**Hand-over after the visit: six-legged robot kit**

The customer is a consumer brand that sells pin-and-beam building sets, made under contract. It wants a flagship for builders aged 8 and up: a six-legged robot that they build themselves and then steer with the brand's existing 2.4 GHz remote and app. It expects 30,000 kits a year.

**What it must do**
- Walk forward and turn on tables and hard indoor floors. The feet must visibly step, lifting at least 5 mm. It should cover a metre in 45 s or less.
- Spin two arm guns under power, also while an arm is tilted. Arms tilt at least 25° up and down. Arms and legs are posed by hand and stay put.
- Light a large eye and make sounds.
- Stay standing when switched off.

**Limits**
- At least 700 pieces to build with, no tools or glue, no push above 60 N.
- Built, it fits a 280 × 280 mm shelf space, 350 mm high, and weighs at most 1.2 kg.
- 3.7 V rechargeable supply, as in the brand's other toys, charged by USB-C within 2 hours. At least 45 minutes of mixed play.
- EN 71 and EN 62115. Any battery small enough to swallow must need a tool to reach.

**Must fit the brand's range**
- Pitch 8 mm; pin holes Ø4.9 with Ø6 × 0.8 counterbores.
- Cross axles 4.75 across, arms 1.85.
- Studs Ø4.8 × 1.7; plates 3.2 high, bricks 9.6; bars Ø3.2.
- Gears module 1, 20°.

**Cost:** €30 ex works, packed, without the remote. Range parts that we already mould are welcome.

**Our means:** moulding in all common plastics and rubbers, toolroom, machining, stamping, spring winding, welding, printing and hand assembly. Suppliers cover plating, die casting, blow moulding, die cutting, electronics, motors, batteries and hardware.

---

**1. What the brief asks of the drive**

I size for a 1.0 kg robot, inside the 1.2 kg limit. A side that lifts itself carries about half, 4.9 N. The robot must stand with the power off, so the leg drive has to hold without current. The €30 must pay for some 700 pieces as well as the electronics, so there can be few actuators.

**2. Two walking motors, not eighteen servos**

Three servos a leg make eighteen. At about €1.50 each they take €27 of the €30. I use one motor a side, which also gives steering.

Cranking all six legs is the other option. The middle legs would then swing against the corner ones, needing 8 mm more room at each gap and two more crank trains. Instead:

- The four corner legs step.
- A driven wheel behind each middle leg carries its side while that side's corner feet are up.
- The middle feet sit 2 mm higher and ride along.

The robot therefore stands on two feet and the opposite wheel. With the hips at full splay, this triangle reaches about 25 mm ahead of and behind the wheel line at the robot's centreline. The centre of mass must stay inside that; I have yet to work out where it lies, with arms and legs posed.

**3. Legs that move in a circle without turning**

Each corner leg hangs on an upright carrier beam on two cranks, 32 mm apart with 8 mm throw. One crank and a sliding guide would use fewer gears but add friction. Two cranks alone could flip where they line up, so both are geared.

From the hub's output, an 8-tooth pinion turns an 8-tooth idler and then the lower 24-tooth crank gear. A second idler takes the motion to the upper one. Another pinion drives the wheel through two 24-tooth gears. Cranks and wheel both run at a third of output speed, in the same direction.

In one crank turn a side rolls π × 14 = 44 mm and steps 16 mm. The difference makes the robot waddle.

**4. Torque, and holding without power**

- Need: 4.9 N × 8 mm ÷ 3 = 0.013 N m at the output. With friction in pins and idlers I estimate 0.031.
- Ratio: worm on 24 teeth, then 10:38, gives 91:1.
- Available: 2.2 mN m at the 0.83 A limit × 91 × 35% = 0.07 N m.
- Speed: 10,000 ÷ 91 = 110 rpm unloaded, so the cranks turn at 37 rpm.

The worm has one start, module 0.5 and Ø5 pitch. Its lead angle is 5.7°, below the 8.5° friction angle at a coefficient of 0.15, so it should lock without a brake. Grease could bring the coefficient below 0.1, where it would slip, so this needs a test.

No gear ties the two sides. The controller finds each crank's phase from the current pulse as the feet take weight. It lets one side raise its feet only while the other's are down. This saves sensors and leads outside the hub.

**5. One upright hub for the motors and their electronics**

Scattered motor units would need leads that a child could trap or misplug. One closed hub stands in the body as its spine, with pin holes and studs on the 8 mm grid.

Size 130 motors have flats 15 mm apart, so two sit side by side in a hub 40 mm wide. A third is in the neck. The 600 mAh cell has a walled bay there, away from the walking motors, and a foam pad lets it swell. Different plugs keep the cell, speaker and motors from being swapped.

At their current limits the motors draw 2 × 0.83 + 0.68 = 2.34 A. The cell is rated for 3 A.

**6. Guns that spin while the arm tilts**

A motor in each arm would cost another motor and take leads through the shoulders. The third hub motor drives both guns instead: three 10:38 stages, 55:1, about 180 rpm. A bevel set turns two cross shafts, each passing through a hollow shoulder to a second bevel pair.

Each shoulder tilts ±30° to a moulded stop. An O-ring with 1.5 mm cord, squeezed 20%, brakes it. A 55 g arm would ask 0.024 N m even with its centre 45 mm from the shoulder; I expect at least 0.1.

Corner hips turn on friction pins from 0 to 30° and middle hips ±10°. Their moulded stops keep neighbouring legs apart.

**7. Layers, grips and a child's fingers**

A few large shells would be cheaper but miss the piece count. The chassis is layers of beams and frames at 8 mm pitch, with gears running between them, covered by pinned and pegged panels. This gives about 790 pieces, many of them range parts.

- Pins are Ø4.99 in Ø4.9 holes, slotted so that they spring. Beads of Ø5.2 click into the counterbores.
- Long pins have a second slot across the first, so the middle module springs too.
- Pegs far apart on one panel would fight over pitch errors. On the rails and side fins one is round and the other a diamond that gives along the row; the face plate has two round pegs and four diamonds.

**8. Materials**

- ABS for beams, bricks, panels and hub shells; it also takes plating.
- Acetal for pins, axles and most larger gears, which must spring or run dry.
- PA6 for the 8- and 12-tooth gears, the bevels and the hub's worm wheels and cluster gears, against acetal where the train allows. Like runs on like at the first idlers, the wheel pair, the bevels, the 12-tooth top gears, the 16-tooth top gear on its crank gear, and between the two cluster gears.
- PC for clear parts, except the clear blue round plates, which are ABS like the other round plates, but in its transparent grade, MABS, as plain ABS is opaque; TPE for tyres and the ribbed waist columns.

**9. The eye**

Wiring the eye to the hub would put a lead through the child's build. A separate light brick with three LR41 cells is to wake when shaken; the parts on its board are not drawn. Two catches hold its base, and both must be pressed in with a point. A pencil or the kit's own antenna can do that, so before release a captive screw must hold the base as well. The model still lacks this screw. Only 2.7 mm is free between the cells and the case, and a boss like the hub's takes 5 mm, so I have yet to work out where the screw goes and what keeps it in the base when it is loosened.

**Making**

- Beams and frames: moulds parted at the waist of the holes; slides form edge holes.
- Pins and axles: split along the axis, with slides for pin bores. The 8- and 9-module axles are gated at an end, and stop axles and crank pins on the head, off the faces that run.
- Curved panels: 1.3 mm walls; the parting follows the wall. Leg panel shut-offs lean 4°.
- Hub shells: 1.4 mm walls; slides form the studs, speaker grille, nose, lug holes and rear openings.
- Contact strip: 0.2 mm phosphor bronze from a progressive die. Cell pad: die-cut foam.
- Bought: motors, cells, speaker, switch, steel pins, screws and O-rings. Both boards are FR4.

**Assembly and service**

1. The factory fills the right hub shell with gears, motors, speaker, board and cell, plugs in the leads, greases the gears and fits the left shell with four screws. It also closes the light brick.
2. The builder pins the torso sides and inner frames to the hub.
3. Gears, outer frames, wheels, cranks and carriers follow. The cranks are set level: left forward, right back.
4. Nose, face, roof and antennas go on.
5. Legs are built aside and pushed on. Each arm's frame goes on its shoulder and then takes its bevel gears, shield and gun; four dummy hoses come last.

The four screws give access to the hub. As drawn, the light brick opens with a point alone; once its captive screw has a place, it will need a screwdriver too. The builder's joints pull apart by hand.

**Check against the brief**

| Target | Verdict |
|---|---|
| Feet lift 5 mm | Met at the corner feet, about 7.5 mm at full splay. The middle feet only rise with the body, so they miss the visible step. Question to the customer before release: will four stepping feet do, as six would take two more crank trains and a longer chassis? |
| 1 m in 45 s | To be tested; 27 s unloaded |
| Turning | To be tested; one side steps while the other stands |
| 2.4 GHz remote and app | To be tested; the hub board's radio controller isn't drawn yet, and must match the brand's protocol |
| Guns spin while tilted; arms 25° | Tilt met: ±30°. The guns stay in mesh throughout; their drag on the 0.068 N m drive is to be measured |
| Poses hold | To be tested |
| Eye and sound | Speaker and light brick are drawn, the lamp on its board is not; to be tested |
| Stands unpowered | To be tested, as the greased worms must lock. Parked level, it has four feet and two wheels down. Switched off in mid-step it rests on two feet and one wheel; its balance there is to be tested |
| 700 pieces, no tools or glue | Met, about 790 |
| Push under 60 N | To be tested; tightest grips estimated near 50 N |
| 280 × 280 × 350 mm | Met: about 210 × 246 × 318 mm |
| 1.2 kg | To be weighed; budget 1.0 kg |
| 3.7 V, USB-C | Voltage met by the 3.7 V cell. The hub has a 9.4 × 3.8 mm opening for the USB-C socket, which must still be drawn |
| Charge in 2 h | To be tested; 0.6 Ah ÷ 0.45 A = 1.3 h plus taper |
| 45 min play | To be tested; allows 0.8 A on average |
| EN 71, EN 62115 | Missed at the eye's button cells, which as drawn need no tool to reach. The rest is to be tested, including the battery catches and thin antenna |
| Fits the range | Met, in mm: pitch 8; holes Ø4.9 with Ø6 × 0.8 counterbores, on one face only where a single core forms the hole; axles 4.75, arms 1.85; studs Ø4.8 × 1.7; plates 3.2, bricks 9.6; bars Ø3.2; gears module 1, 20°. Both levers have Ø3.2 bars, as Ø3.1 would sit 0.07 mm loose in the range's 3.17 mm bar sockets |
| €30 | Not costed; parts, labour and packing must be added up before release. Few motors, one motor size, no position sensors and range parts serve it |
| 30,000 kits a year | Not shown; some 24 million pieces, for which cavities and cycle times must be planned |

**Weak spots still open**

- There is no clutch. A hand pushing the tread with 30 N puts 30 × 14 ÷ 12 = 35 N on the outer 8-tooth pinion. Its tooth root is about 1.1 mm thick and may yield, so the wheel's drive needs a slip clutch or a stronger pinion.
- If phase sensing fails and both sides raise their feet, the robot tips on its wheels. The controller must stop both motors when a pulse is missing, or each side needs a sensor.
- While its side rolls, a middle foot clears the floor by only about 1 mm, so carpet edges will catch it. To clear them, the middle hip frames must hold their legs higher.
- The grips need moulds good to 0.02 mm, which trial shots must prove.

design.py (build123d, millimetres) builds the pieces and their assembly, and ends with product, the parts list, where each made piece names the folder of its shop programs. Part 1 of 4:

FILE: design.py
"""Hexapod robot: a pin-and-beam building kit with a three-motor power hub. X is forward, Y left, Z up."""

import math
from collections import defaultdict
from contextlib import contextmanager
from functools import cache
from typing import Callable, NamedTuple

from build123d import *


# ---- The 8 mm pin, beam and stud system. Its grips need brick-grade moulds, good to 0.02 mm.
M = 8.0  # module: pitch of holes and studs
BEAM_W, BEAM_H = 7.5, 7.8
HOLE_D, BORE_D, BORE_DEPTH = 4.9, 6.0, 0.8  # pin hole and its counterbores
RING_D, POCKET_W, POCKET_DEPTH = 7.1, 5.5, 2.4  # lightening pockets between holes
PIN_D, SMOOTH_PIN_D, PIN_BORE = 4.99, 4.7, 3.1  # friction pins are tight in a pin hole, smooth pins run in it
COLLAR_D, PIN_SLOT, PIN_SLOT_L = 5.8, 1.1, 5.4
SLOT_FROM, MIDDLE_SLOT_TO = 1, 11  # from a peg's root or a long pin's collar: both are slotted, so that a child's fingers push them home
# Each jaw of a pin's tip has a low bead, clear of the slot. It closes 0.15 mm in a hole (2% strain), and takes about 13 N in and 16 N out
BEAD_D, BEAD_W, BEAD_AT, BEAD_LAND, LEAD_IN, RELEASE = 5.2, 2.6, 0.75, 0.1, 25, 30
PEG_D, PEG_L = 5.08, 7.0  # drafted friction peg on a panel, at its root: 0.08 tight at a pin hole's waist
DIAMOND_FLATS, DIAMOND_ANGLE, DIAMOND_BORE = 4, 30, 2.3  # a peg far from its round neighbour grips on two lands, and has 0.2 mm each way along the row
AXLE_D, AXLE_ARM = 4.75, 1.85  # cross axle
CROSS_D, CROSS_ARM = 4.7, 1.84  # cross hole at its waist
NYLON_CROSS_D = 4.67  # in PA6, which is softer, and swells before it is bagged
STUD_D, STUD_H, STUD_GRIP = 4.8, 1.7, 0.04
SOCKET_FLATS, SOCKET_CORNERS = 4.71, 5.0  # a round piece grips one stud by four flats, between which its wall gives
PLATE_H, BRICK_H, BRICK_GAP = 3.2, 9.6, 0.2
BAR_D, BAR_HOLE, STUD_HOLE = 3.2, 3.17, 2.95
BAR_RELIEF = 3.3  # a deep socket grips its bar by four flats, and is clear of it between them
WALL, SEAM_W, SEAM_DEPTH = 1.3, 1, 0.25
INSIDE_R = 0.8  # where the walls of a hollow piece meet inside
GATE_POCKET_D, GATE_SINK = 2.4, 0.5  # keeps a gate's vestige below a face that runs or seats
DRAFT = 0.7  # degrees
SLOPE = math.tan(math.radians(DRAFT))
SHUT_OFF = 4  # degrees, where steel shuts on steel
GEAR_MODULE, GEAR_FACE, BACKLASH, PRESSURE_ANGLE = 1.0, 3.7, 0.16, 20
PINION_TEETH, PAIR_TEETH, TOP_TEETH, GEAR_TEETH, ROTOR_TEETH, BEVEL_TEETH = 8, 12, 16, 24, 40, 12

# ---- Chassis
WHEEL_Z, WHEEL_Y, WHEEL_D, TYRE_W = 14, 80, 23, 4
TYRE_STRETCH = 0.3  # on the radius
RELAY_Z = WHEEL_Z + 3 * M  # gear between the hub's shaft and the wheel
HUB_Z = RELAY_Z + 2 * M  # side outputs and lower cranks
CRANK_X, CRANK_RISE, CRANK_THROW = 3 * M, 4 * M, M
GEAR_Y, CRANK_Y, CARRIER_Y, WHEEL_GEAR_Y = 40, 56, 64, 72
CARRIER_Z = HUB_Z + CRANK_RISE / 2
WAIST_Z = HUB_Z + CRANK_RISE + 2 * M
TOP_GEAR_ANGLES = {"front": 105, "rear": 150}  # where each top gear lies from its upper crank
PAIR_ANGLE, PAIR_Y = -8, 48  # the front one turns a pair of gears in the next layer

# ---- Legs, from the band's front pin: x outward, y across, z up the leg
LEG_LEAN, HIP_REACH = 8, 49.5
HIP_SPLAY, MIDDLE_SPLAY = 20, {"left": 8, "right": 4}  # as the hips are set by hand
# Moulded stops keep the legs apart at every crank angle: a corner leg turns from straight ahead (or back) to this splay, a middle one so far each way
SPLAY_STOP, MIDDLE_STOP, STOP_T, STOP_REACH = 30, 10, 3, 10
EAR_REACH = 8.5  # a corner hip's inner ear meets the middle of its carrier; the outer one passes behind the middle leg
POST_X, TOE_Z, TOE_R = -3 * M, -8 * M, 4.3
LEG_Z = TOE_R - TOE_Z * math.cos(math.radians(LEG_LEAN)) - POST_X * math.sin(math.radians(LEG_LEAN))
MIDDLE_LEG_Z = LEG_Z + 2
CORNER_HIP_Z, MIDDLE_HIP_Z, HIP_BARREL, HIP_BARREL_D = 78, 86, 3 * M, 7.9
LEG_ARC_CENTRE, LEG_ARC_R, SCOOP_D = (-22, -14), 34.2, 7.8
LEG_PANEL = [(3, 4), (3, 14), (-4, 47), (-16.5, 57.5), (-19.9, 54), (-19.9, 4)]
LEG_PANEL_PIN_Z, LEG_LUG_HOLES = 2 * M, 4
SMALL_FAIRING = [(-20.6, 12), (-20.6, 45), (-25, 49), (-31.5, 44), (-35.5, 12)]
SMALL_FAIRING_ARC = [(-19, 20.1), (-29, 19.6), (-37, 16.4)]
VISOR_AT, VISOR_LEAN = (-5.0, 20.6), 10.5  # lower edge of the visor plate's face
VISOR = [(8.1, -11.8), (23, -11.8), (31.8, -4), (31.8, 4), (23, 11.8), (8.1, 11.8)]
FOOT_X, FOOT_Z = -13, -57
FOOT_PROFILE = [(-9, 9.5), (2, 8), (11, 2.4)]  # down the leg, outward

# ---- Torso and arms
SHOULDER_X, SHOULDER_Z, SHOULDER_RANGE = 16, 174, 30
LUG_R, LUG_HALF, LUG_H, FAN_R, FAN_W = (8.2, 12.6), 15, 3.7, 15.4, 23.4  # stop lug and the fan that it runs in
GUN_Y, ROTOR_X = 80, 36
SPIGOT_D, SHOULDER_EYE_D = 9.6, 14.6
RING_BORE, RING_CORD, RING_SQUEEZE, RING_ROOM = 9.5, 1.5, 0.2, 2.0  # the O-ring that brakes a shoulder
TOP_Z, ROOF_Z = 206, 222
FACE_X, EYE_Z = 44, 187
EYE_D, EYE_DEPTH = 48, 9
CURVE_CENTRE, CURVE_R, CURVE_Y = (-12, 2), 19, (-11.8, 8)  # torso panel's section from its pins: y, z
CURVE_PANEL_X, CURVE_HOLES, MAST_HOLES = (-52, 35.6), (-48, 16), (-40, -32)
TAIL_PIN_X = -72
TAIL = [(19.8, -11.7), (19.8, 8), (-2, 8), (-7, 5), (-13, -6), (-11, -8.5), (0, -8.5), (3, -11.7)]
SIDE_FAIRING = [(-11.8, 19.9), (35.5, 19.9), (35.5, -11), (-11.8, -11)]
SIDE_FIN = [(11.6, 19.9), (-19, 19.9), (-23.5, 15.5), (-15, 7), (-4, 2), (4.4, 0), (4.4, -19.6), (11.6, -19.6)]
SHIELD = [(27.5, 20), (-30.5, 20), (-33.5, 17), (-21, 6), (-11, -4), (-2, -10.5), (27.5, -12)]
HOSE_D, HOSE_Z = BAR_D, 204
ROOF_X, ROOF_W, ROOF_WINDOWS = (-52, 44), 40, [(-23, 8), (-10, 8), (-23, -8), (-10, -8)]
RAIL_Y, RAIL_X, RAIL_L = 16, (0, 32), 48
ANTENNA_H, MAST_H = 86, 46
RADAR_D, RADAR_TILT, RADAR_TURN = 30, 45, 32
HOLDER_AT, HOLDER_L, BARREL_TILT, BARREL_L = (12, 4), 22, 4.5, 43
CORE_L, TIP_L = 30, 11
NOSE_X, NOSE_TUBE_D, NOSE_TUBE_L = 40, 9.4, 36

# ---- Power hub, from its side outputs: x toward its studs, z toward its nose
HUB_WALL, HUB_HALF, HUB_NECK_HALF = 1.4, 20, 12
HUB_BACK, HUB_LEDGE, HUB_TOP, HUB_STEP, HUB_NOSE = -12, 12, 28, 60, 112
HUB_BODY = [(-7, -12), (HUB_LEDGE, -12), (HUB_LEDGE, 12), (HUB_TOP, 12), (HUB_TOP, HUB_STEP), (HUB_BACK, HUB_STEP), (HUB_BACK, -7)]
HUB_NECK = [(-8, 54), (HUB_TOP, 54), (HUB_TOP, 105), (22, 105), (22, HUB_NOSE), (-4, HUB_NOSE), (-4, 105), (-8, 105)]
HUB_HOLES = [(8, -8), (8, 0), (8, 8), (0, -8), (0, 8), (24, 16), (24, 56), (0, 56), (-8, 16), (-8, 32)]
HUB_LUG_Z, HUB_NOSE_HOLES = (64, 96), [(M, 0), (0, 0), (M, M)]
HUB_LUG_HOLES = [(0, 2 * M, HUB_LUG_Z[0] + k * M) for k in (1, 2, 3)]
NOSE_POCKET, NOSE_POCKET_AT = (8, 6.8, 4.6), (-4, 7.2, 108.3)  # cores out the block round the nose's pin holes from behind
HOLE_FLOOR = 1.0  # every pin hole in the hub's sides and nose is blind, one module deep
BEAD_ROOM_D, BEAD_ROOM_H = BEAD_D + 0.06, BEAD_AT + 0.2  # the groove at a blind hole's floor
HUB_SCREWS, HUB_NECK_SCREW = [(-8.7, 23), (-7.6, 55.5), (19.6, 23.5)], (24, 101.7)
SCREW_BOSS_D, PILOT_D, PILOT_H = 6.4, 3.6, 0.8  # the right shell's bosses end in pilots that enter the left one's
# The lay pin locates the shells, and the neck's pilot clocks them in a slot that points at that pin; the other pilots only lead in
PILOT_SLOT, PILOT_ROOM = (4.3, 3.7), 4.0
SCREW_HOLE_D, SCREW_WELL_D = 2.4, 4.2  # ISO 273 medium, and the well for the head
HUB_MODULE, HUB_BACKLASH = 0.5, 0.09
HUB_PINION_TEETH, HUB_WHEEL_TEETH, WORM_WHEEL_TEETH, WORM_D, WORM_L, WORM_GAP = 10, 38, 24, 5, 7, 4
# A side drive's last stage bears 0.15 N m from a hand on the wheel, at 31 MPa in the roots: its teeth are shifted and wide
SIDE_SHIFT, SIDE_FACE, END_FACE = 0.4, 3.7, 2.5
HUB_CENTRES = HUB_MODULE * (HUB_PINION_TEETH + HUB_WHEEL_TEETH) / 2
LAY_ANGLE = 15  # the worm wheels' pin leans back from the side outputs
LAY_X, LAY_Z = -HUB_CENTRES * math.sin(math.radians(LAY_ANGLE)), HUB_CENTRES * math.cos(math.radians(LAY_ANGLE))
MOTOR_X, MOTOR_Y, MOTOR_Z = LAY_X + (WORM_WHEEL_TEETH * HUB_MODULE + WORM_D) / 2, 7.6, 19.6
GUN_MOTOR_X, GUN_MOTOR_Z, STAGE_Z, END_WHEEL_Z, CLUSTER_L = SHOULDER_X - HUB_CENTRES, 81, (87.6, 92.6), 95.8, 8
MOTOR_D, MOTOR_FLATS, MOTOR_L, MOTOR_BOSS_D, SHAFT_D, SHAFT_L = 20, 15, 25, 6, 2, 9.5  # size 130 motor
SEAT_PLAY, SEAT_MOUTH = 0.03, 0.5  # a side, round a motor's boss and can; lead-in of the seats
JOURNAL_D, JOURNAL_L, SIDE_WHEEL_Y = 7, 9.4, 0.6  # output sockets
PINION_RING_D = 3.8  # thrust ring of a worm wheel, inside its pinion's roots
RUNNING_BORE, PRESSED_BORE = SHAFT_D + 0.15, SHAFT_D - 0.05  # on a steel pin; on a knurled motor shaft
# The cell has a walled bay in the neck, away from the walking motors, with 0.6 mm to spare in width and length.
# A foam pad holds it against the front wall and lets it swell by 1 mm
CELL_SIZE, CELL_AT = (10, 20, 32), (21.4, 0, 68)  # 102030 lithium polymer cell with its protection circuit
BAY_X, BAY_Z, BAY_NOTCH = 15, (51.7, 84.3), (3.6, 2.6)  # inner faces; the notch for the cell's leads
PAD_SIZE, PAD_CORNER, PAD_Z = (2, 16, 24), 2, 69
SPEAKER_D, SPEAKER_H, SPEAKER_AT = 15, 2.8, (23.5, 0, 32)
BOARD_X, BOARD_HALF, BOARD_Z, BOARD_T, BOARD_CORNER = (-10.3, 26.3), 18.3, 47, 1.0, 1
PORT_SIZE, PORT_Z, PORT_RECESS = (9.4, 3.8), BOARD_Z + BOARD_T + 1.7, 0.45  # mouth of the USB-C socket
LAMP_Y, LAMP_Z, LAMP_D = 9, PORT_Z + 0.6, 1.5  # window of the status LED
SWITCH_AT, SWITCH_SIZE, SWITCH_TRAVEL, KNOB_SIZE = (-7.2, 9.6), (2.6, 6.7, 1.4), 1.5, (1.5, 1.3, 0.8)  # PCM12, under the board
SLIDER_Z, SLIDER_NECK, SLIDER_PAD = 43.6, (4, 2.6), (2.4, 10, 5)  # the thumb slider that works it
# Keyed sockets on the board: two-way JST SH (1 A) underneath for the walking motors and on top for the gun motor, Pico-Lock (3 A) on top for the cell
# The speaker's is a three-way JST SH underneath with its middle way empty, so that it can't be swapped with a motor's
MOTOR_PLUG, SPEAKER_PLUG, GUN_PLUG, CELL_PLUG = (23, 9.8), (18.8, -0.5), (8, -6), (8, 12.2)
SH_PITCH, SH_REACH, LOCK_PITCH, LOCK_REACH = 1, 6.3, 1.5, 4.5  # reach: to where the leads leave the plug
LEAD_D, CELL_LEAD_D = 0.8, 1.1  # AWG 28 and 24

# ---- Light brick
LIGHT_D, LIGHT_H, LIGHT_BORE, LIGHT_FLOOR = 15.8, 19.2, 13.4, (1.9, 3.1)
CATCH_W, CATCH_T, CATCH_Y, CATCH_Z, CATCH_BARB, CATCH_RAMP = 3, 1.1, 6.3, 11.5, 0.75, 2  # two snap arms hold the base in the case
CATCH_LEAN = 3  # the arms widen toward their roots, as the mould's halves shut along their sides
BUTTON_D, BUTTON_H, BUTTON_Z, BUTTON_COUNT = 7.9, 3.6, 4.2, 3  # LR41 cells
LIGHT_BOARD_Z, LIGHT_BOARD_T = BUTTON_Z + BUTTON_COUNT * BUTTON_H, 0.8
STRIP_T, STRIP_W, STRIP_X, STRIP_BEND, STRIP_ANGLE = 0.2, 1.4, 5.35, 0.6, 80
STRIP_TAIL, STRIP_HOLE = (0.6, 1.7), 0.8  # a narrow solder tail keeps its pad 0.5 mm clear of the top cell, wherever that lies
STRIP_PRELOAD = 15  # degrees; 1.4 mm at the tip, for a stack of cells that may be 0.9 short

X, Y, Z = Vector(1, 0, 0), Vector(0, 1, 0), Vector(0, 0, 1)
ON_FLOOR = (Align.CENTER, Align.CENTER, Align.MIN)


def polar(radius, degrees):
    return radius * math.cos(math.radians(degrees)), radius * math.sin(math.radians(degrees))


def outward(y):
    """A sketch plane across Y at y, with x and z as its axes; it faces -Y."""
    return Plane.XZ.offset(-y)


# ======================================================================== shared features


def turned(*profile):
    """A body of revolution about Z through (radius, z) corners."""
    with BuildPart() as body:
        with BuildSketch(Plane.XZ):
            Polygon(*profile, align=None)
        revolve(axis=Axis.Z)
    return body.part


def taper(d, z0, z1):
    """A drafted round along Z, d across at z0 and narrowing toward z1."""
    return turned((0, z0), (d / 2, z0), (d / 2 - abs(z1 - z0) * SLOPE, z1), (0, z1))


def bar_socket(z0, z1):
    """A straight hole along Z that grips a bar by four flats."""
    with BuildPart() as socket:
        with BuildSketch(Plane.XY.offset(z0)):
            Rectangle(BAR_HOLE, BAR_HOLE)
            Rectangle(BAR_RELIEF, BAR_RELIEF, rotation=45, mode=Mode.INTERSECT)
        extrude(amount=z1 - z0)
    return socket.part


def along_y(body, x, z):
    """A body drawn along Z, laid along Y through x and z."""
    return body.moved(Location((x, 0, z), (-90, 0, 0)))


@cache
def pin_hole(reach=M / 2):
    """A pin hole along Z with both counterbores; the upper one runs on to reach."""
    seat = BEAM_H / 2 - BORE_DEPTH
    mouth = HOLE_D / 2 + 0.055
    bore = lambda z: (BORE_D / 2 + (abs(z) - seat) * 1.4 * SLOPE, z)
    return turned((0, reach), bore(reach), bore(seat), (mouth, seat), (HOLE_D / 2, 0), (mouth, -seat), bore(-seat), bore(-M / 2), (0, -M / 2))


def cross_section(across, arm):
    with BuildSketch() as section:
        Rectangle(across + 1, arm)
        Rectangle(arm, across + 1)
        Circle(across / 2, mode=Mode.INTERSECT)
    return section.sketch


@cache
def cross_socket(depth, waist=CROSS_D):
    """A cross hole that enters at z = 0 and narrows to its grip at the given depth."""
    flare = 2 * min(depth, M / 2) * SLOPE
    with BuildPart() as socket:
        for angle in (0, 90):
            with BuildSketch():
                Rectangle(M, CROSS_ARM + flare, rotation=angle)
            extrude(amount=depth, taper=DRAFT * min(1, M / 2 / depth))
        add(turned((0, 0), ((waist + flare) / 2, 0), (waist / 2, depth), (0, depth)), mode=Mode.INTERSECT)
    return socket.part


@cache
def cross_hole(waist=CROSS_D):
    with BuildPart() as hole:
        add(cross_socket(M / 2, waist).moved(Pos(0, 0, -M / 2)))
        mirror(about=Plane.XY)
    return hole.part


@cache
def beam_pockets():
    """The two waisted pockets between neighbouring pin holes."""
    with BuildPart() as pockets:
        with BuildSketch(Plane.XY.offset(-M / 2)):
            Rectangle(M, POCKET_W)
            with GridLocations(M, 0, 2, 1):
                Circle(RING_D / 2, mode=Mode.SUBTRACT)
        extrude(amount=POCKET_DEPTH, taper=DRAFT)
        mirror(about=Plane.XY)
    return pockets.part


@cache
def peg_blank(bore):
    r = PEG_D / 2
    return turned((bore / 2 - 0.1, 0), (r, 0), (r - (PEG_L - 0.5) * SLOPE, 0.5 - PEG_L), (r - 0.4, -PEG_L), (bore / 2, -PEG_L))


@cache
def peg():
    """A hollow friction peg that hangs from z = 0 into a pin hole. A drafted slot lets its jaws spring."""
    half, root = PIN_SLOT / 2, -SLOT_FROM - PIN_SLOT / 2
    mouth = half + (PEG_L + root) * SLOPE
    with BuildPart() as part:
        add(peg_blank(PIN_BORE))
        with BuildSketch(Plane.XZ):
            with BuildLine():
                Polyline((-half, root), (-mouth, -PEG_L), (mouth, -PEG_L), (half, root))
                ThreePointArc((half, root), (0, -SLOT_FROM), (-half, root))
            make_face()
        extrude(amount=M / 2, both=True, mode=Mode.SUBTRACT)
    return part.part


def gate_pocket(x, y, floor):
    return taper(GATE_POCKET_D, floor + 2 * GATE_SINK, floor).moved(Pos(x, y))


@cache
def diamond_peg():
    """A peg with four flats: it grips across Y, and takes up an error of pitch along X."""
    along, across = (DIAMOND_FLATS / 2 / part for part in polar(1, DIAMOND_ANGLE))
    with BuildPart() as part:
        with BuildSketch():
            Polygon((along, 0), (0, across), (-along, 0), (0, -across), align=None)
        extrude(amount=-PEG_L, taper=DRAFT)
        add(peg_blank(DIAMOND_BORE), mode=Mode.INTERSECT)
    return part.part


def pin_end(length):
    """Profile corners of a pin's tip: chamfer and bore."""
    return [(PIN_D / 2, length - 0.35), (PIN_D / 2 - 0.2, length - 0.15), (PIN_BORE / 2, length - 0.15)]


@cache
def beads():
    """The two beads of a tip that ends at z = 0 and points up: a lead-in in front, and a ramp behind that lets go again."""
    r, sunk = BEAD_D / 2, 0.15
    back, front = -BEAD_AT - sunk / math.tan(math.radians(RELEASE)), BEAD_LAND - BEAD_AT + sunk / math.tan(math.radians(LEAD_IN))
    with BuildPart() as pair:
        add(turned((r - sunk, back), (r, -BEAD_AT), (r, BEAD_LAND - BEAD_AT), (r - sunk, front)))
        Box(M, BEAD_W, M, mode=Mode.INTERSECT)
    return pair.part


def tooth_flank(teeth, module, backlash, shift=0):
    """Three points (radius, half angle in degrees) on an involute flank, and the root radius."""
    pitch, pressure = teeth * module / 2, math.radians(PRESSURE_ANGLE)
    base, tip, root = pitch * math.cos(pressure), pitch + (0.9 + shift) * module, pitch - (1.2 - shift) * module
    thickness = (math.pi / 2 + 2 * shift * math.tan(pressure)) * module - backlash
    involute = lambda angle: math.tan(angle) - angle
    half = lambda r: math.degrees(thickness / 2 / pitch + involute(pressure) - involute(math.acos(min(1, base / r))))
    start = max(base, root)
    return [(r, half(r)) for r in (start, (start + tip) / 2, tip)], root


def toothed(teeth, flank, root):
    """A wheel's outline with a tooth on +X."""
    foot = [(root, flank[0][1])] if root < flank[0][0] else []
    with BuildSketch() as outline:
        with BuildLine():
            for middle in (360 * k / teeth for k in range(teeth)):
                rise, fall = ([polar(r, middle + way * half) for r, half in flank] for way in (-1, 1))
                ThreePointArc(*rise)
                Line(rise[-1], fall[-1])
                ThreePointArc(*fall)
                gap = [polar(r, middle + half) for r, half in flank[:1] + foot] + [polar(r, middle + 360 / teeth - half) for r, half in foot + flank[:1]]
                Polyline(*gap)
        make_face()
    return outline.sketch


def spur(teeth, module=GEAR_MODULE, backlash=BACKLASH, shift=0):
    return toothed(teeth, *tooth_flank(teeth, module, backlash, shift))


def arc_band(arc, outer, inner):
    """The strip between two offsets inside an arc through three points; without inner, the whole sector."""
    edge = Edge.make_three_point_arc(*arc)
    centre, radius = edge.arc_center, edge.radius
    at = lambda depth: [centre + (Vector(p) - centre) * (1 - depth / radius) for p in arc]
    with BuildSketch() as band:
        with BuildLine():
            ThreePointArc(*at(outer))
            if inner is None:
                Polyline(at(outer)[0], centre, at(outer)[-1])
            else:
                ThreePointArc(*at(inner))
                Line(at(outer)[0], at(inner)[0])
                Line(at(outer)[-1], at(inner)[-1])
        make_face()
    return band.sketch


def arched(arc, outer, inner=None, plane=Plane.XY):
    with BuildPart() as body:
        extrude(plane * arc_band(arc, outer, inner), amount=100, both=True)
    return body.part


def shape(corners):
    """A flat outline that faces up, whichever way its corners run."""
    area = sum(a[0] * b[1] - a[1] * b[0] for a, b in zip(corners, [*corners[1:], corners[0]]))
    with BuildSketch() as outline:
        Polygon(*(corners if area > 0 else corners[::-1]), align=None)
    return outline.sketch


def skin(arc, outline, section=Plane.XY, view=Plane.XZ, depths=(0, WALL)):
    """A panel's curved wall, or another layer along it, trimmed to an outline."""
    with BuildPart() as wall:
        with BuildSketch(view):
            add(shape(outline))
        extrude(amount=40, both=True)
        add(arched(arc, *depths, section), mode=Mode.INTERSECT)
    return wall.part


def seam(arc, x, z):
    """A shallow groove or field in the face of an upright panel, over these spans."""
    return skin(arc, [(x[0], z[0]), (x[1], z[0]), (x[1], z[1]), (x[0], z[1])], Plane.YZ, depths=(-1, SEAM_DEPTH))


def beneath(arc, body, section=Plane.XY):
    """A boss or rib, cut off in the middle of a panel's wall."""
    with BuildPart() as boss:
        add(body)
        add(arched(arc, WALL / 2, None, section), mode=Mode.INTERSECT)
    return boss.part


def room(outline, depth, way=Z, less=None, radius=INSIDE_R):
    """The drafted room in a hollow piece, from the outline of its mouth; where its walls meet, they are rounded."""
    with BuildPart() as part:
        extrude(outline, amount=depth, dir=way, taper=DRAFT)
        if less:
            add(less, mode=Mode.SUBTRACT)
        fillet([edge for edge in part.edges() if (edge.center() - outline.center()).dot(way) > 0.01], radius)
    return part.part


def other_hand(part):
    with BuildPart() as twin:
        mirror(part, about=Plane.XZ)
    return twin.part


# ======================================================================== beams and frames
# A run of holes is spelled out: o a pin hole through the face, i one through the edge, + a cross hole, - none.

BEAMS = {f"beam {n}": "o" * n for n in (1, 2, 3, 4, 5, 6, 7, 9, 13)} | {
    "crank": "++", "toe beam": "ooo+", "cross block 2": "oi", "cross block 3": "ioi", "twist beam 5": "oioio",
    "twist beam 7": "oioioio", "carrier beam": "ioioioi", "twist beam 11": "oioioioioio", "twist beam 13": "oioioioioioio",
}
FRAMES = {  # runs: first hole, direction, holes
    "window frame": [((0, 0), 0, "o" * 7), ((0, 4 * M), 0, "o" * 7)] + [((x * M, 0), 90, "o" * 5) for x in (0, 3, 6)],
    "box frame": [((0, 0), 0, "oioioio"), ((0, 4 * M), 0, "oioioio"), ((0, 0), 90, "oiiio"), ((6 * M, 0), 90, "o-i-o")],
    "tee beam": [((0, 0), 0, "ooo"), ((M, -M), 90, "ooo")],
}
SPINE_HOLES, SPINE_STUDS = "ooooooo+", (0, 1, 2)


def run_holes(runs):
    """Each hole of some runs once: letter, x, y, direction of its run."""
    holes = {}
    for (x, y), angle, letters in runs:
        for k, letter in enumerate(letters):
            dx, dy = polar(k * M, angle)
            holes.setdefault((round(x + dx, 3), round(y + dy, 3)), (letter, angle))
    return [(letter, x, y, angle) for (x, y), (letter, angle) in holes.items() if letter != "-"]


@cache
def bar_blank(letters):
    """A beam without its holes: each end is round about its last hole."""
    length, width = (len(letters) - 1) * M, BEAM_H if "i" in letters else BEAM_W
    ends = ((0, letters[0], -1), (length, letters[-1], 1))
    with BuildPart() as blank:
        with BuildSketch():
            if length:
                Rectangle(length, width, align=(Align.MIN, Align.CENTER))
            for x, letter, way in ends:
                with Locations((x, 0)):
                    if letter == "i":
                        Rectangle(M, width)
                    else:
                        Circle(width / 2)
        extrude(amount=BEAM_H / 2, both=True, taper=DRAFT)
        for x, letter, way in ends:
            if letter == "i":
                with BuildSketch(Plane.XZ):
                    with Locations((x + way * M / 2, 0)):
                        Rectangle(M, 2 * M)
                    with Locations((x, 0)):
                        Circle(BEAM_H / 2, mode=Mode.SUBTRACT)
                extrude(amount=M, both=True, mode=Mode.SUBTRACT)
    return blank.part


@cache
def one_way_hole():
    """A pin hole along Z that one core pin forms from above: it has no lower counterbore."""
    seat = BEAM_H / 2 - BORE_DEPTH
    return turned((0, M / 2), (BORE_D / 2 + 0.02, M / 2), (BORE_D / 2, seat), (HOLE_D / 2 + 0.06, seat), (HOLE_D / 2 - 0.03, -M / 2), (0, -M / 2))


@cache
def edge_hole(relieved):
    """A pin hole through a beam's edge."""
    with BuildPart() as hole:
        if relieved:  # in a frame the inner counterbore is a groove
            seat = BEAM_H / 2 - BORE_DEPTH
            add(one_way_hole().moved(Rot(90, 0, 0)))
            with BuildSketch():
                with Locations((0, seat)):
                    Rectangle(BORE_D, 2, align=(Align.CENTER, Align.MIN))
            extrude(amount=M / 2, both=True, taper=-DRAFT)
        else:
            add(along_y(pin_hole(), 0, 0))
    return hole.part


def lattice(runs):
    """A beam or a flat frame of several runs."""
    holes = run_holes(runs)
    middle = Vector(sum(h[1] for h in holes), sum(h[2] for h in holes)) / len(holes)
    with BuildPart() as part:
        for start, angle, letters in runs:
            with Locations(Location(start, angle)):
                add(bar_blank(letters))
        cuts = []
        for letter, x, y, angle in holes:
            inward = (middle - Vector(x, y)).dot(Vector(polar(1, angle + 90))) >= 0
            tool = {"o": pin_hole, "+": cross_hole}[letter]() if letter != "i" else edge_hole(len(runs) > 1)
            cuts.append(tool.moved(Location((x, y), angle if inward else angle + 180)))
        for start, angle, letters in runs:
            cuts += [beam_pockets().moved(Location(start, angle) * Pos((k + 0.5) * M, 0)) for k in range(len(letters) - 1) if letters[k : k + 2] == "oo"]
        add(cuts, mode=Mode.SUBTRACT)
    return part.part


def beam(name):
    return lattice([((0, 0), 0, BEAMS[name])])


def make_beam_1():
    return beam("beam 1")


def make_beam_2():
    return beam("beam 2")


def make_beam_3():
    return beam("beam 3")


def make_beam_4():
    return beam("beam 4")


def make_beam_5():
    return beam("beam 5")


def make_beam_6():
    return beam("beam 6")


def make_beam_7():
    return beam("beam 7")


def make_beam_9():
    return beam("beam 9")


def make_beam_13():
    return beam("beam 13")


def make_crank():
    return beam("crank")


def make_toe_beam():
    return beam("toe beam")


def make_cross_block_2():
    return beam("cross block 2")


def make_cross_block_3():
    return beam("cross block 3")


def make_twist_beam_5():
    return beam("twist beam 5")


def make_twist_beam_7():
    return beam("twist beam 7")


def make_carrier_beam():
    return beam("carrier beam")


def make_twist_beam_11():
    return beam("twist beam 11")


def make_twist_beam_13():
    return beam("twist beam 13")


def make_window_frame():
    return lattice(FRAMES["window frame"])


def make_box_frame():
    """An arm's frame; its front wall is thinned to clear a bevel gear."""
    with BuildPart() as part:
        add(lattice(FRAMES["box frame"]))
        with BuildSketch():
            with Locations((5.5 * M, 2 * M)):
                Rectangle(5.8, 22.4)
        extrude(amount=M / 2, both=True, taper=-DRAFT, mode=Mode.SUBTRACT)
    return part.part


def make_tee_beam():
    return lattice(FRAMES["tee beam"])


TOP_GEAR_TEETH = {"front": PAIR_TEETH, "rear": TOP_TEETH}
TOP_GEARS = {
    end: tuple(Vector(way * CRANK_X, HUB_Z + CRANK_RISE) + Vector(polar(GEAR_MODULE * (TOP_GEAR_TEETH[end] + GEAR_TEETH) / 2, TOP_GEAR_ANGLES[end])))[:2]
    for end, way in (("front", 1), ("rear", -1))
}
PAIR_GEAR = tuple(Vector(TOP_GEARS["front"]) + Vector(polar(GEAR_MODULE * PAIR_TEETH, PAIR_ANGLE)))[:2]
WAIST_RUN = ((-CRANK_X, 0), 0, "ooooo")


def make_waist_rail():
    """A bent beam above the inner frame; each of its ears bears a top gear's axle."""
    ears = [Vector(x, z - WAIST_Z) for x, z in (*TOP_GEARS.values(), PAIR_GEAR)]
    with BuildPart() as part:
        with BuildSketch():
            with BuildLine():
                Polyline(ears[2], ears[0], (M, 0), (-CRANK_X, 0), ears[1])
                offset(amount=BEAM_H / 2)
            make_face()
        extrude(amount=BEAM_H / 2, both=True, taper=DRAFT)
        with Locations(*ears, *[(x, y) for _, x, y, _ in run_holes([WAIST_RUN])]):
            add(pin_hole(), mode=Mode.SUBTRACT)
        with Locations(*[((k + 0.5) * M - CRANK_X, 0) for k in range(4)]):
            add(beam_pockets(), mode=Mode.SUBTRACT)
        with BuildSketch():
            with Locations((ears[1] + Vector(-CRANK_X, 0)) / 2):
                SlotOverall(9.4, 4.6, rotation=math.degrees(math.atan(ears[1].Y / (ears[1].X + CRANK_X))))
            with Locations((ears[0] + ears[2]) / 2, (ears[0] + Vector(M, 0)) / 2):
                Circle(1.7)
        extrude(amount=M / 2, both=True, taper=-DRAFT, mode=Mode.SUBTRACT)
    return part.part


def make_spine():
    """The beam down a leg's front, with three studs on its edge."""
    with BuildPart() as part:
        add(lattice([((0, 0), 0, SPINE_HOLES)]))
        with BuildSketch():
            with Locations((SPINE_STUDS[1] * M, BEAM_W / 2 - 0.2)):
                Rectangle(2 * M + 6, 0.9)
        extrude(amount=BEAM_H / 2, both=True, taper=DRAFT)
        with BuildSketch(outward(M / 2 - 0.1)):
            with Locations(*[(k * M, 0) for k in SPINE_STUDS]):
                Circle(STUD_D / 2)
        extrude(amount=-STUD_H - 0.1)
    return part.part


def make_shoulder_hub():
    """Fixed half of a shoulder: a hollow spigot for the cross shaft, with a stop lug."""
    r, face, top = SPIGOT_D / 2, BEAM_H / 2, 3 * M / 2 - 0.2
    with BuildPart() as part:
        add(bar_blank("ooooo").moved(Pos(-2 * M, 0)))
        with BuildSketch():
            Circle(r + 0.2)
        extrude(amount=face, both=True, taper=DRAFT)
        add(turned((0, face), (r, face), (r - (top - face) * SLOPE, top - 0.5), (r - 0.5, top), (0, top)))
        with BuildSketch(Plane.XY.offset(face)):  # stop lug
            Polygon(*[polar(radius, -LUG_HALF) for radius in LUG_R], *[polar(radius, LUG_HALF) for radius in LUG_R[::-1]], align=None)
        extrude(amount=LUG_H, taper=DRAFT)
        with Locations(*[(x * M, 0) for x in (-2, -1, 2)]):
            add(pin_hole(), mode=Mode.SUBTRACT)
        add(turned((0, -M / 2), (HOLE_D / 2 + 0.1, -M / 2), (HOLE_D / 2, 0), (HOLE_D / 2 + 0.16, top), (0, top)), mode=Mode.SUBTRACT)
        with Locations((M, 0, -M / 2)):
            add(taper(4.4, 0, 6), mode=Mode.SUBTRACT)
    return part.part


def make_shoulder_lever():
    """Moving half of a shoulder: an eye that runs on the spigot and squeezes its O-ring, and a fan with a slot for the stop lug."""
    end, r = SHOULDER_RANGE + LUG_HALF, SPIGOT_D / 2
    slot = [polar(LUG_R[1] + 0.3, way * end) for way in (-1, 0, 1)]
    with BuildPart() as part:
        add(bar_blank("ooooo").moved(Pos(-4 * M, 0)))
        with BuildSketch():
            Circle(SHOULDER_EYE_D / 2)
        extrude(amount=BEAM_H / 2, both=True, taper=DRAFT)
        with BuildSketch():
            Circle(FAN_R)
            Rectangle(FAN_R, FAN_W, align=(Align.MIN, Align.CENTER), mode=Mode.INTERSECT)
        extrude(amount=-BEAM_H / 2, taper=DRAFT)
        with BuildSketch():
            add(arc_band(slot, 0, LUG_R[1] - LUG_R[0] + 0.9))
        extrude(amount=M / 2, dir=-Z, taper=-DRAFT, mode=Mode.SUBTRACT)
        gland, floor = r + RING_CORD * (1 - RING_SQUEEZE), RING_ROOM - BEAM_H / 2
        add(turned((0, -M / 2), (gland + 0.3, -M / 2), (gland, 0.5 - M / 2), (gland, floor), (r + 0.08, floor), (r, M / 2), (0, M / 2)), mode=Mode.SUBTRACT)
        with Locations(*[(-k * M, 0) for k in (2, 3, 4)]):
            add(pin_hole(), mode=Mode.SUBTRACT)
        with Locations((-9.6, 0, -M / 2)):
            add(taper(4.4, 0, 6), mode=Mode.SUBTRACT)
    return part.part


def make_friction_ring():
    with BuildPart() as part:
        Torus((RING_BORE + RING_CORD) / 2, RING_CORD / 2)
    return part.part


# ======================================================================== pins, axles and bushes


def slotted(profile, *tips):
    """A turned pin with a round-ended slot in each tip, so that its jaws spring."""
    with BuildPart() as part:
        add(turned(*profile))
        with BuildSketch(Plane.XZ):
            with Locations(*[(0, z) for z in tips]):
                SlotOverall(2 * PIN_SLOT_L, PIN_SLOT, rotation=90)
        extrude(amount=M / 2, both=True, mode=Mode.SUBTRACT)
    return part.part


def beaded(profile, *tips):
    """A slotted pin whose tips click into a counterbore."""
    with BuildPart() as part:
        add(slotted(profile, *tips))
        with Locations(*[Location((0, 0, z), (0 if z > 0 else 180, 0, 0)) for z in tips]):
            add(beads())
    return part.part


def long_beaded(profile, *tips):
    """A beaded pin whose first tip is two modules long: a second slot, across the tip's, lets the middle module spring too."""
    with BuildPart() as part:
        add(beaded(profile, *tips))
        with BuildSketch(Plane.YZ):
            with Locations((0, math.copysign((SLOT_FROM + MIDDLE_SLOT_TO) / 2, tips[0]))):
                SlotOverall(MIDDLE_SLOT_TO - SLOT_FROM, PIN_SLOT, rotation=90)
        extrude(amount=M / 2, both=True, mode=Mode.SUBTRACT)
    return part.part


def friction_pin(modules, form=beaded):
    """Its collar is at z = 0, with one module below it."""
    collar = [(COLLAR_D / 2, BORE_DEPTH), (PIN_D / 2, BORE_DEPTH)]
    up, down = collar + pin_end((modules - 1) * M), collar + pin_end(M)
    return form([(PIN_BORE / 2 - 0.1, 0)] + [(r, -z) for r, z in down[::-1]] + up, (modules - 1) * M, -M)


def make_pin():
    return friction_pin(2)


def make_long_pin():
    return friction_pin(3, long_beaded)


def make_stud_pin():
    """Half a pin with a stud on its collar."""
    tip = [(r, -z) for r, z in pin_end(M)[::-1]]
    return beaded(tip + [(PIN_D / 2, -BORE_DEPTH), (COLLAR_D / 2, -BORE_DEPTH), (COLLAR_D / 2, 0), (STUD_D / 2, 0), (STUD_D / 2, STUD_H), (PIN_BORE / 2 - 0.12, STUD_H)], -M)


def make_cap_pin():
    """A pin two modules long under a flat head."""
    tip = [(r, -z) for r, z in pin_end(2 * M)[::-1]]
    return long_beaded(tip + [(PIN_D / 2, -0.1), (BEAM_W / 2, -0.1), (BEAM_W / 2, 1), (BEAM_W / 2 - 0.4, 1.4), (0, 1.4), (0, -0.1), (PIN_BORE / 2 - 0.2, -0.1)], -2 * M)


def make_crank_pin():
    """A smooth pin under a sunk head, and a cross axle below it."""
    r, seat = SMOOTH_PIN_D / 2, M - BORE_DEPTH + 0.05
    with BuildPart() as part:
        add(turned((0, 0), (r, 0), (r, seat), (COLLAR_D / 2, seat), (COLLAR_D / 2, M), (r - 1, M), (r - 1.1, 1.2), (0, 1.2)))
        extrude(cross_section(AXLE_D, AXLE_ARM), amount=0.2 - M)
    return part.part


def eye_pin(modules, form=beaded, across=Y):
    """A ring with a pin hole along Z, on a friction pin along X."""
    with BuildPart() as part:
        add(bar_blank("o"))
        stem = [(0, -1.2), (COLLAR_D / 2, -1.2), (COLLAR_D / 2, BORE_DEPTH), (PIN_D / 2, BORE_DEPTH)] + pin_end(modules * M) + [(PIN_BORE / 2 - 0.2, 1), (0, 1)]
        with Locations(Plane(origin=(M / 2, 0, 0), x_dir=across, z_dir=X)):
            add(form(stem, modules * M))
        add(pin_hole(), mode=Mode.SUBTRACT)
    return part.part


def make_eye_pin():
    return eye_pin(1)


def make_long_eye_pin():
    return eye_pin(2, long_beaded, Z)


def axle(modules, head=False):
    """A cross axle from z = 0; a head sinks into a counterbore."""
    length, r = modules * M - 0.2, AXLE_D / 2
    with BuildPart() as part:
        extrude(cross_section(AXLE_D, AXLE_ARM), amount=length)
        add(turned((0, 0), (r - 0.4, 0), (r + 0.1, 0.5), (r + 0.1, length - 0.5), (r - 0.4, length), (0, length)), mode=Mode.INTERSECT)
        if head:
            Cylinder(COLLAR_D / 2, BORE_DEPTH, align=ON_FLOOR)
    return part.part


AXLES, STOP_AXLES = (2, 3, 8, 9, 10), (2, 3, 4)


def make_axle_2():
    return axle(2)


def make_axle_3():
    return axle(3)


def make_axle_8():
    return axle(8)


def make_axle_9():
    return axle(9)


def make_axle_10():
    return axle(10)


def make_stop_axle_2():
    return axle(2, head=True)


def make_stop_axle_3():
    return axle(3, head=True)


def make_stop_axle_4():
    return axle(4, head=True)


def make_half_bush():
    half, r = M / 4 - 0.1, BEAM_W / 2 - 0.15
    with BuildPart() as part:
        add(turned((0, -half), (r, -half), (r, 1 - half), (r - 0.4, 1.3 - half), (r - 0.4, half - 1.3), (r, half - 1), (r, half), (0, half)))
        add(cross_hole(), mode=Mode.SUBTRACT)
    return part.part


def make_ribbed_column():
    """A stiff ribbed hose, three modules long, with a pin hole in each end."""
    ribs = [p for k in range(8) for p in ((3.3, 3 * k + 0.6), (3.8, 3 * k + 1.1), (3.8, 3 * k + 1.9), (3.3, 3 * k + 2.4))]
    inside = [(HOLE_D / 2, 3 * M - 0.9), (HOLE_D / 2, 3 * M - 7.1), (2.8, 3 * M - 7.1), (2.8, 7.1), (HOLE_D / 2, 7.1), (HOLE_D / 2, 0.9)]
    return turned((2.95, 0.1), (3.6, 0.1), *ribs, (3.6, 3 * M - 0.1), (2.95, 3 * M - 0.1), (2.95, 3 * M - 0.9), *inside, (2.95, 0.9))


# ======================================================================== gears and wheels


PINION_GATE = (*polar(4, 135), BEAM_H / 2 - GATE_SINK)  # on the end of a tooth


def make_gear_8():
    with BuildPart() as part:
        extrude(spur(PINION_TEETH), amount=BEAM_H / 2, both=True)
        add(cross_hole(NYLON_CROSS_D), mode=Mode.SUBTRACT)
        add(gate_pocket(*PINION_GATE), mode=Mode.SUBTRACT)
    return part.part


def make_gear_12():
    with BuildPart() as part:
        extrude(spur(PAIR_TEETH), amount=GEAR_FACE / 2, both=True)
        add(bar_blank("o"))
        add(cross_hole(NYLON_CROSS_D), mode=Mode.SUBTRACT)
    return part.part


def make_gear_16():
    with BuildPart() as part:
        extrude(spur(TOP_TEETH), amount=GEAR_FACE / 2, both=True)
        with BuildSketch(Plane.XY.offset(GEAR_FACE / 2), Plane.XY.offset(-GEAR_FACE / 2)):
            Circle(5.8)
        extrude(amount=1, both=True, taper=DRAFT, mode=Mode.SUBTRACT)
        add(bar_blank("o"))
        add(cross_hole(), mode=Mode.SUBTRACT)
    return part.part


def make_gear_24():
    with BuildPart() as part:
        extrude(spur(GEAR_TEETH), amount=GEAR_FACE / 2, both=True)
        with BuildSketch():
            Circle(10.2)
            Circle(9, mode=Mode.SUBTRACT)
        extrude(amount=2.6, both=True)
        add(bar_blank("o"))
        with BuildSketch():
            with GridLocations(M + 0.8, M + 0.8, 2, 2):
                Circle(2.3)
        extrude(amount=GEAR_FACE / 2, both=True, mode=Mode.SUBTRACT)
        add(cross_hole(), mode=Mode.SUBTRACT)
    return part.part


HOLDERS = [(u * a, v * b) for a, b in (HOLDER_AT, HOLDER_AT[::-1]) for u in (1, -1) for v in (1, -1)]


def make_gear_40():
    """A gun's rotor, with eight pin holes for the barrel holders."""
    with BuildPart() as part:
        extrude(spur(ROTOR_TEETH), amount=GEAR_FACE / 2, both=True)
        with BuildSketch():
            Circle(18.2)
            Circle(17, mode=Mode.SUBTRACT)
        extrude(amount=2.8, both=True)
        with Locations((0, 0), *HOLDERS):
            add(bar_blank("o"))
        with Locations(*HOLDERS):
            add(pin_hole(), mode=Mode.SUBTRACT)
        with BuildSketch():
            with GridLocations(9, 9, 2, 2):
                Circle(2.2)
        extrude(amount=GEAR_FACE / 2, both=True, mode=Mode.SUBTRACT)
        add(cross_hole(), mode=Mode.SUBTRACT)
    return part.part


def make_bevel_gear():
    """A mitre gear, half a module thick: its back is at z = 0 and its cone's apex one module above."""
    pitch, slant = BEVEL_TEETH * GEAR_MODULE / 2, math.sqrt(0.5)
    flank, root = tooth_flank(BEVEL_TEETH / slant, GEAR_MODULE, 1.5 * BACKLASH)
    spread = lambda r: (pitch + (r - pitch / slant) * slant) / (pitch - (r - pitch / slant) * slant)
    with BuildPart() as part:
        sections = [Pos(0, 0, z) * toothed(BEVEL_TEETH, [(spread(r) * (M - z), half / slant) for r, half in flank], spread(root) * (M - z)) for z in (0, M / 2 - 0.1)]
        loft(sections, ruled=True)
        add(turned((0, 0), (6.1, 0), (6.6, 2.7), (5, 4), (0, 4)), mode=Mode.INTERSECT)
        with Locations((0, 0, M / 4)):
            add(cross_hole(NYLON_CROSS_D), mode=Mode.SUBTRACT)
    return part.part


def make_wheel():
    r, half = WHEEL_D / 2, TYRE_W / 2
    with BuildPart() as part:
        add(turned((0, -half), (r + 0.6, -half), (r + 0.6, -1.1), (r, -0.9), (r, 0.9), (r + 0.6, 1.1), (r + 0.6, half), (0, half)))
        add(bar_blank("o"))
        with BuildSketch():
            with PolarLocations(7.2, 6):
                Circle(2.4)
        extrude(amount=half, both=True, mode=Mode.SUBTRACT)
        add(cross_hole(), mode=Mode.SUBTRACT)
    return part.part


def make_tyre():
    """Its bore is smaller than the rim, over which it is stretched."""
    r, half = WHEEL_D / 2 - TYRE_STRETCH, TYRE_W / 2
    with BuildPart() as part:
        with BuildSketch(Plane.XZ):
            with BuildLine():
                Polyline((r + 1.2, -half), (r + 0.62, -half), (r + 0.62, -1.1), (r, -0.9), (r, 0.9), (r + 0.62, 1.1), (r + 0.62, half), (r + 1.2, half))
                ThreePointArc((r + 1.2, half), (WHEEL_Z, 0), (r + 1.2, -half))
            make_face()
        revolve(axis=Axis.Z)
    return part.part


# ======================================================================== bricks, plates and tiles
# The first cell's middle is the origin; cells run along +X and +Y.


def cells(nx, ny):
    return [(i * M, j * M) for i in range(nx) for j in range(ny)]


def underside(nx, ny, depth, less=None):
    """The hollow of a brick or plate: its walls and tubes grip the studs."""
    span = STUD_D - STUD_GRIP
    with BuildSketch() as mouth:
        with Locations(((nx - 1) * M / 2, (ny - 1) * M / 2)):
            Rectangle((nx - 1) * M + span, (ny - 1) * M + span)
    with BuildPart() as hollow:
        if depth > 3:
            add(room(mouth.sketch, depth, less=less))
        else:
            extrude(mouth.sketch, amount=depth)
        lean = depth * SLOPE * (depth > 3)
        if ny > 1:
            r = M * math.sqrt(0.5) - span / 2
            with Locations(*[(x + M / 2, y + M / 2) for x, y in cells(nx - 1, ny - 1)]):
                add(turned((STUD_D / 2 - 0.1, 0), (r, 0), (r + lean, depth), (STUD_D / 2 - 0.1 - lean, depth)), mode=Mode.SUBTRACT)
        elif nx > 1 and depth < PLATE_H:
            with Locations(*[(x + M / 2, 0) for x, _ in cells(nx - 1, 1)]):
                add(turned((0, 0), ((M - span) / 2, 0), ((M - span) / 2 + lean, depth), (0, depth)), mode=Mode.SUBTRACT)
    return hollow.part


def studs(places, z, hollow=False):
    with BuildPart() as part:
        with BuildSketch(Plane.XY.offset(z)):
            with Locations(*places):
                Circle(STUD_D / 2)
                if hollow:
                    Circle(STUD_HOLE / 2, mode=Mode.SUBTRACT)
        extrude(amount=STUD_H)
    return part.part


def slope_cut(nx, height, drop=0.0):
    """What a slope lacks of its brick, beyond the first row."""
    with BuildPart() as cut:
        with BuildSketch(Plane.XZ):
            Polygon((M / 2 - drop, height), ((nx - 0.5) * M - drop, STUD_H), (nx * M, STUD_H), (nx * M, height), align=None)
        extrude(amount=4 * M, both=True)
    return cut.part


def slope_hollow(nx, ny, height):
    return underside(nx, ny, height - 1.2, slope_cut(nx, height, 1.5))

def brick(nx, ny, height, top=None, sloped=False):
    """top: the cells that carry studs, all if left out."""
    top = cells(1 if sloped else nx, ny) if top is None else top
    hollow = slope_hollow(nx, ny, height) if sloped else underside(nx, ny, height - 1.2)
    with BuildPart() as part:
        with BuildSketch():
            with Locations(((nx - 1) * M / 2, (ny - 1) * M / 2)):
                Rectangle(nx * M - BRICK_GAP, ny * M - BRICK_GAP)
        extrude(amount=height, taper=DRAFT)
        if sloped:
            add(slope_cut(nx, height), mode=Mode.SUBTRACT)
        add(hollow, mode=Mode.SUBTRACT)
        if top:
            add(studs(top, height))
    return part.part


def make_tile_4():
    return brick(4, 1, PLATE_H, [])


def make_tile_6():
    return brick(6, 1, PLATE_H, [])


def make_brick_2():
    return brick(2, 1, BRICK_H)


def make_brick_6():
    return brick(3, 2, BRICK_H)


def make_slope_2():
    return brick(2, 1, 2 * BRICK_H, sloped=True)


def make_slope_4():
    return brick(2, 2, 2 * BRICK_H, sloped=True)


def vent_windows():
    with BuildPart() as windows:
        with BuildSketch(Plane.YZ):
            with Locations((0, 6), (0, 10.4), (0, 14.8)):
                Rectangle(3, 2.8)
        extrude(amount=2 * M, taper=-DRAFT)
    return windows.part


def make_vent_slope():
    """A steep slope with a ladder of windows."""
    with BuildPart() as part:
        add(brick(2, 1, 2 * BRICK_H, [], sloped=True))
        add(vent_windows(), mode=Mode.SUBTRACT)
    return part.part


def make_grille():
    with BuildPart() as part:
        add(brick(2, 1, PLATE_H, []))
        with BuildSketch(Plane.XY.offset(2)):
            with Locations((M / 2, 1.5), (M / 2, -1.5)):
                Rectangle(2 * M, 1.4)
        extrude(amount=PLATE_H, mode=Mode.SUBTRACT)
    return part.part


DECK_CELLS = (4, 5)


def make_deck_plate():
    """The lid of an arm; the open studs of its last row take the hoses."""
    nx, ny = DECK_CELLS
    with BuildPart() as part:
        add(brick(nx, ny, PLATE_H, cells(nx, ny - 1)))
        with Locations(*[(x, (ny - 1) * M) for x, _ in cells(nx, 1)]):
            add(studs([(0, 0)], PLATE_H))
            Cylinder(STUD_HOLE / 2, PLATE_H + STUD_H, align=ON_FLOOR, mode=Mode.SUBTRACT)
    return part.part


def stud_socket():
    with BuildPart() as socket:
        with BuildSketch():
            Rectangle(SOCKET_FLATS, SOCKET_FLATS)
            Rectangle(SOCKET_CORNERS, SOCKET_CORNERS, rotation=45, mode=Mode.INTERSECT)
        extrude(amount=2)
    return socket.part


def round_plate(d, stud=True):
    with BuildPart() as part:
        add(turned((0, 0), (d / 2, 0), (d / 2 - 0.04, PLATE_H - 0.3), (d / 2 - 0.3, PLATE_H), (0, PLATE_H)))
        add(stud_socket(), mode=Mode.SUBTRACT)
        if stud:
            add(studs([(0, 0)], PLATE_H, hollow=True))
    return part.part


def make_round_tile():
    return round_plate(7.2, stud=False)


def make_round_plate():
    return round_plate(BEAM_H)


def make_lamp_plate():
    with BuildPart() as part:
        add(round_plate(11.6))
        with BuildSketch():
            with PolarLocations(4.1, 4, 45):
                Circle(0.8)
        extrude(amount=PLATE_H, mode=Mode.SUBTRACT)
    return part.part


def lever(length):
    """A round plate with a bar along +X, whose root is thinner, to stay clear of the plate's faces."""
    r = BAR_D / 2
    with BuildPart() as part:
        add(round_plate(BEAM_H))
        with Locations(Plane(origin=(0, 0, PLATE_H / 2), x_dir=Y, z_dir=X)):
            add(turned((0, 3), (r - 0.05, 3), (r - 0.05, M / 2), (r, M / 2), (r, length), (0, length)))
    return part.part


def make_lever():
    return lever(12)


def make_long_lever():
    return lever(26)


def clutch_tube(z0, z1):
    """A tube that is pressed between four studs."""
    r = M * math.sqrt(0.5) - (STUD_D - STUD_GRIP) / 2
    lean = (z1 - z0) * SLOPE * (z1 - z0 > 3)
    return turned((STUD_D / 2 - 0.1, z0), (r, z0), (r + lean, z1), (STUD_D / 2 - 0.1 - lean, z1))


SQUARE = [(x, y) for x in (-M / 2, M / 2) for y in (-M / 2, M / 2)]


def round_top(height):
    """The four studs of a round brick, trimmed to its rim."""
    with BuildPart() as part:
        add(studs(SQUARE, height))
        Cylinder(LIGHT_D / 2 - 0.3, 3 * height, mode=Mode.INTERSECT)
    return part.part


def make_round_brick():
    foot = LIGHT_FLOOR[0]
    with BuildPart() as part:
        add(taper(LIGHT_D, foot, BRICK_H))
        add(taper(LIGHT_BORE, foot, BRICK_H - 1.2), mode=Mode.SUBTRACT)
        add(clutch_tube(0, BRICK_H - 1.2))
        add(round_top(BRICK_H))
    return part.part


def make_lug_plate():
    """Three cells that sit on the hub's studs, with an eye for the nose beams."""
    with BuildPart() as part:
        add(brick(3, 1, PLATE_H, []).moved(Pos(-M, 0)))
        with BuildSketch(Plane.YZ):
            with Locations((0, NOSE_X - HUB_TOP)):
                Circle(BEAM_W / 2 - 0.1)
            Polygon((-3.8, 2.4), (3.8, 2.4), (3.65, NOSE_X - HUB_TOP), (-3.65, NOSE_X - HUB_TOP), align=None)
        extrude(amount=BEAM_H / 2, both=True, taper=DRAFT)
        with Locations(Location((0, 0, NOSE_X - HUB_TOP), (0, 90, 0))):
            add(pin_hole(), mode=Mode.SUBTRACT)
        with BuildSketch(Plane.YZ):
            with Locations((0, 5.8)):
                Rectangle(4.2, 3.6)
        extrude(amount=M / 2, both=True, taper=-DRAFT, mode=Mode.SUBTRACT)
    return part.part


# ======================================================================== legs

LEG_ARC = [tuple(c + v for c, v in zip(LEG_ARC_CENTRE, polar(LEG_ARC_R, a))) for a in (30, 60, 95)]
LEG_LUG = [(POST_X, (k + 1) * M) for k in range(LEG_LUG_HOLES)]
BAND_PEG_X = -2 * M
WEB_Z = (M - 3, LEG_LUG_HOLES * M + 3)  # ends of the web between lug and wall, at the waist of the lug's holes


def web_span():
    """The room between the ends of a leg panel's web. They lean, as the mould's halves shut along them."""
    ends = lambda y: [(y, z + way * (y - M) * math.tan(math.radians(SHUT_OFF))) for z, way in zip(WEB_Z, (-1, 1))]
    with BuildPart() as span:
        with BuildSketch(Plane.YZ):
            add(shape(ends(0) + ends(3 * M)[::-1]))
        extrude(amount=POST_X)
    return span.part


def leg_web():
    """Joins a leg panel's lug to its wall."""
    with BuildPart() as web:
        with BuildSketch():
            Polygon((-20.4, 4.1), (-19, 4.1), (-18.7, 19.2), (LEG_PANEL[-1][0], 19.2), (LEG_PANEL[-1][0], 18.4), (-20.05, 11.8), (-20.4, 11.8), align=None)
        extrude(amount=(LEG_LUG_HOLES + 1) * M)
        add(web_span(), mode=Mode.INTERSECT)
    return web.part


def make_leg_panel_left():
    """A curved, tapering panel with a pin boss at its front edge and a lug of four holes behind."""
    r, boss = BEAM_W / 2, along_y(taper(SCOOP_D + 2.4, 19, 10.6), 0, LEG_PANEL_PIN_Z)
    with BuildPart() as part:
        add(skin(LEG_ARC, LEG_PANEL))
        add(beneath(LEG_ARC, boss))
        add(along_y(turned((0, M - BEAM_H / 2), (r - 0.06, M - BEAM_H / 2), (r, M), (r, 10.7), (r - 0.03, M + BEAM_H / 2), (0, M + BEAM_H / 2)), 0, LEG_PANEL_PIN_Z))
        with Locations(Plane(origin=(POST_X, M, M), x_dir=Z, z_dir=Y)):
            add(lattice([((0, 0), 0, "o" * LEG_LUG_HOLES)]))
        add(leg_web())
        with Locations(Plane(origin=(0, M, LEG_PANEL_PIN_Z), x_dir=X, z_dir=Y)):
            add(pin_hole(), mode=Mode.SUBTRACT)
            add(taper(SCOOP_D + 0.2, 12, BEAM_H / 2), mode=Mode.SUBTRACT)
    return part.part


def make_leg_panel_right():
    return other_hand(make_leg_panel_left())


def pegged_cover(arc, outline, places):
    """A small panel that stands on the second layer of a leg, on pegs."""
    with BuildPart() as part:
        add(skin(arc, outline))
        for x, z in places:
            add(beneath(arc, along_y(turned((PIN_BORE / 2 - 0.1, 1.5 * M), (3.2, 1.5 * M), (3.32, 21), (PIN_BORE / 2 - 0.22, 21)), x, z)))
            add(along_y(peg().moved(Pos(0, 0, 1.5 * M)), x, z))
    return part.part


BAND_ARC = [(x - 0.2, y - 0.3) for x, y in LEG_ARC]


def make_leg_band():
    """The dark strip between a leg's panels, with a slot in its front half."""
    with BuildPart() as part:
        add(pegged_cover(BAND_ARC, [(-4.5, -3.8), (-4.5, 3.8), (-20, 3.8), (-20, -3.8)], [(BAND_PEG_X, 0)]))
        with BuildSketch(Plane.XZ):
            with Locations((-9, 0)):
                SlotOverall(6, 3.6)
        extrude(amount=3 * M, dir=Y, mode=Mode.SUBTRACT)
    return part.part


def make_small_fairing_left():
    return pegged_cover(SMALL_FAIRING_ARC, SMALL_FAIRING, [(POST_X, 2 * M)])


def make_small_fairing_right():
    return other_hand(make_small_fairing_left())


def make_fairing_base():
    return pegged_cover(SMALL_FAIRING_ARC, [(-20.6, -3.8), (-20.6, 3.8), (-35.6, 3.8), (-35.6, -3.8)], [(POST_X - M, 0)])


def hip_place(rise):
    """The middle of a hip's barrel in the leg's coordinates; its axis is upright in the robot."""
    return Rot(0, LEG_LEAN, 0) * Pos(-HIP_REACH, 0, rise)


HIP_POST = ((POST_X, 3 * M), -90, "o" * 9)
HIP_SECOND_POST = ((POST_X - M, 0), -90, "o" * 4)


def hip_window():
    with BuildPart() as window:
        with BuildSketch():
            Rectangle(M + 0.2, M + 0.2)
            Rectangle(2 * M, 2.6, mode=Mode.SUBTRACT)
            Rectangle(BEAD_D + 0.4, M)
        extrude(amount=M / 2 + BORE_DEPTH + 0.1, both=True)
    return window.part


STOP_GAP, FORK_BASE = M - BEAM_H / 2 - 0.01, -3.1  # from a hip's axis to the faces of its carrier; the floor of a middle hip's fork
FORK_HALF = (BEAM_W / 2 + STOP_REACH * math.sin(math.radians(MIDDLE_STOP))) / math.cos(math.radians(MIDDLE_STOP))
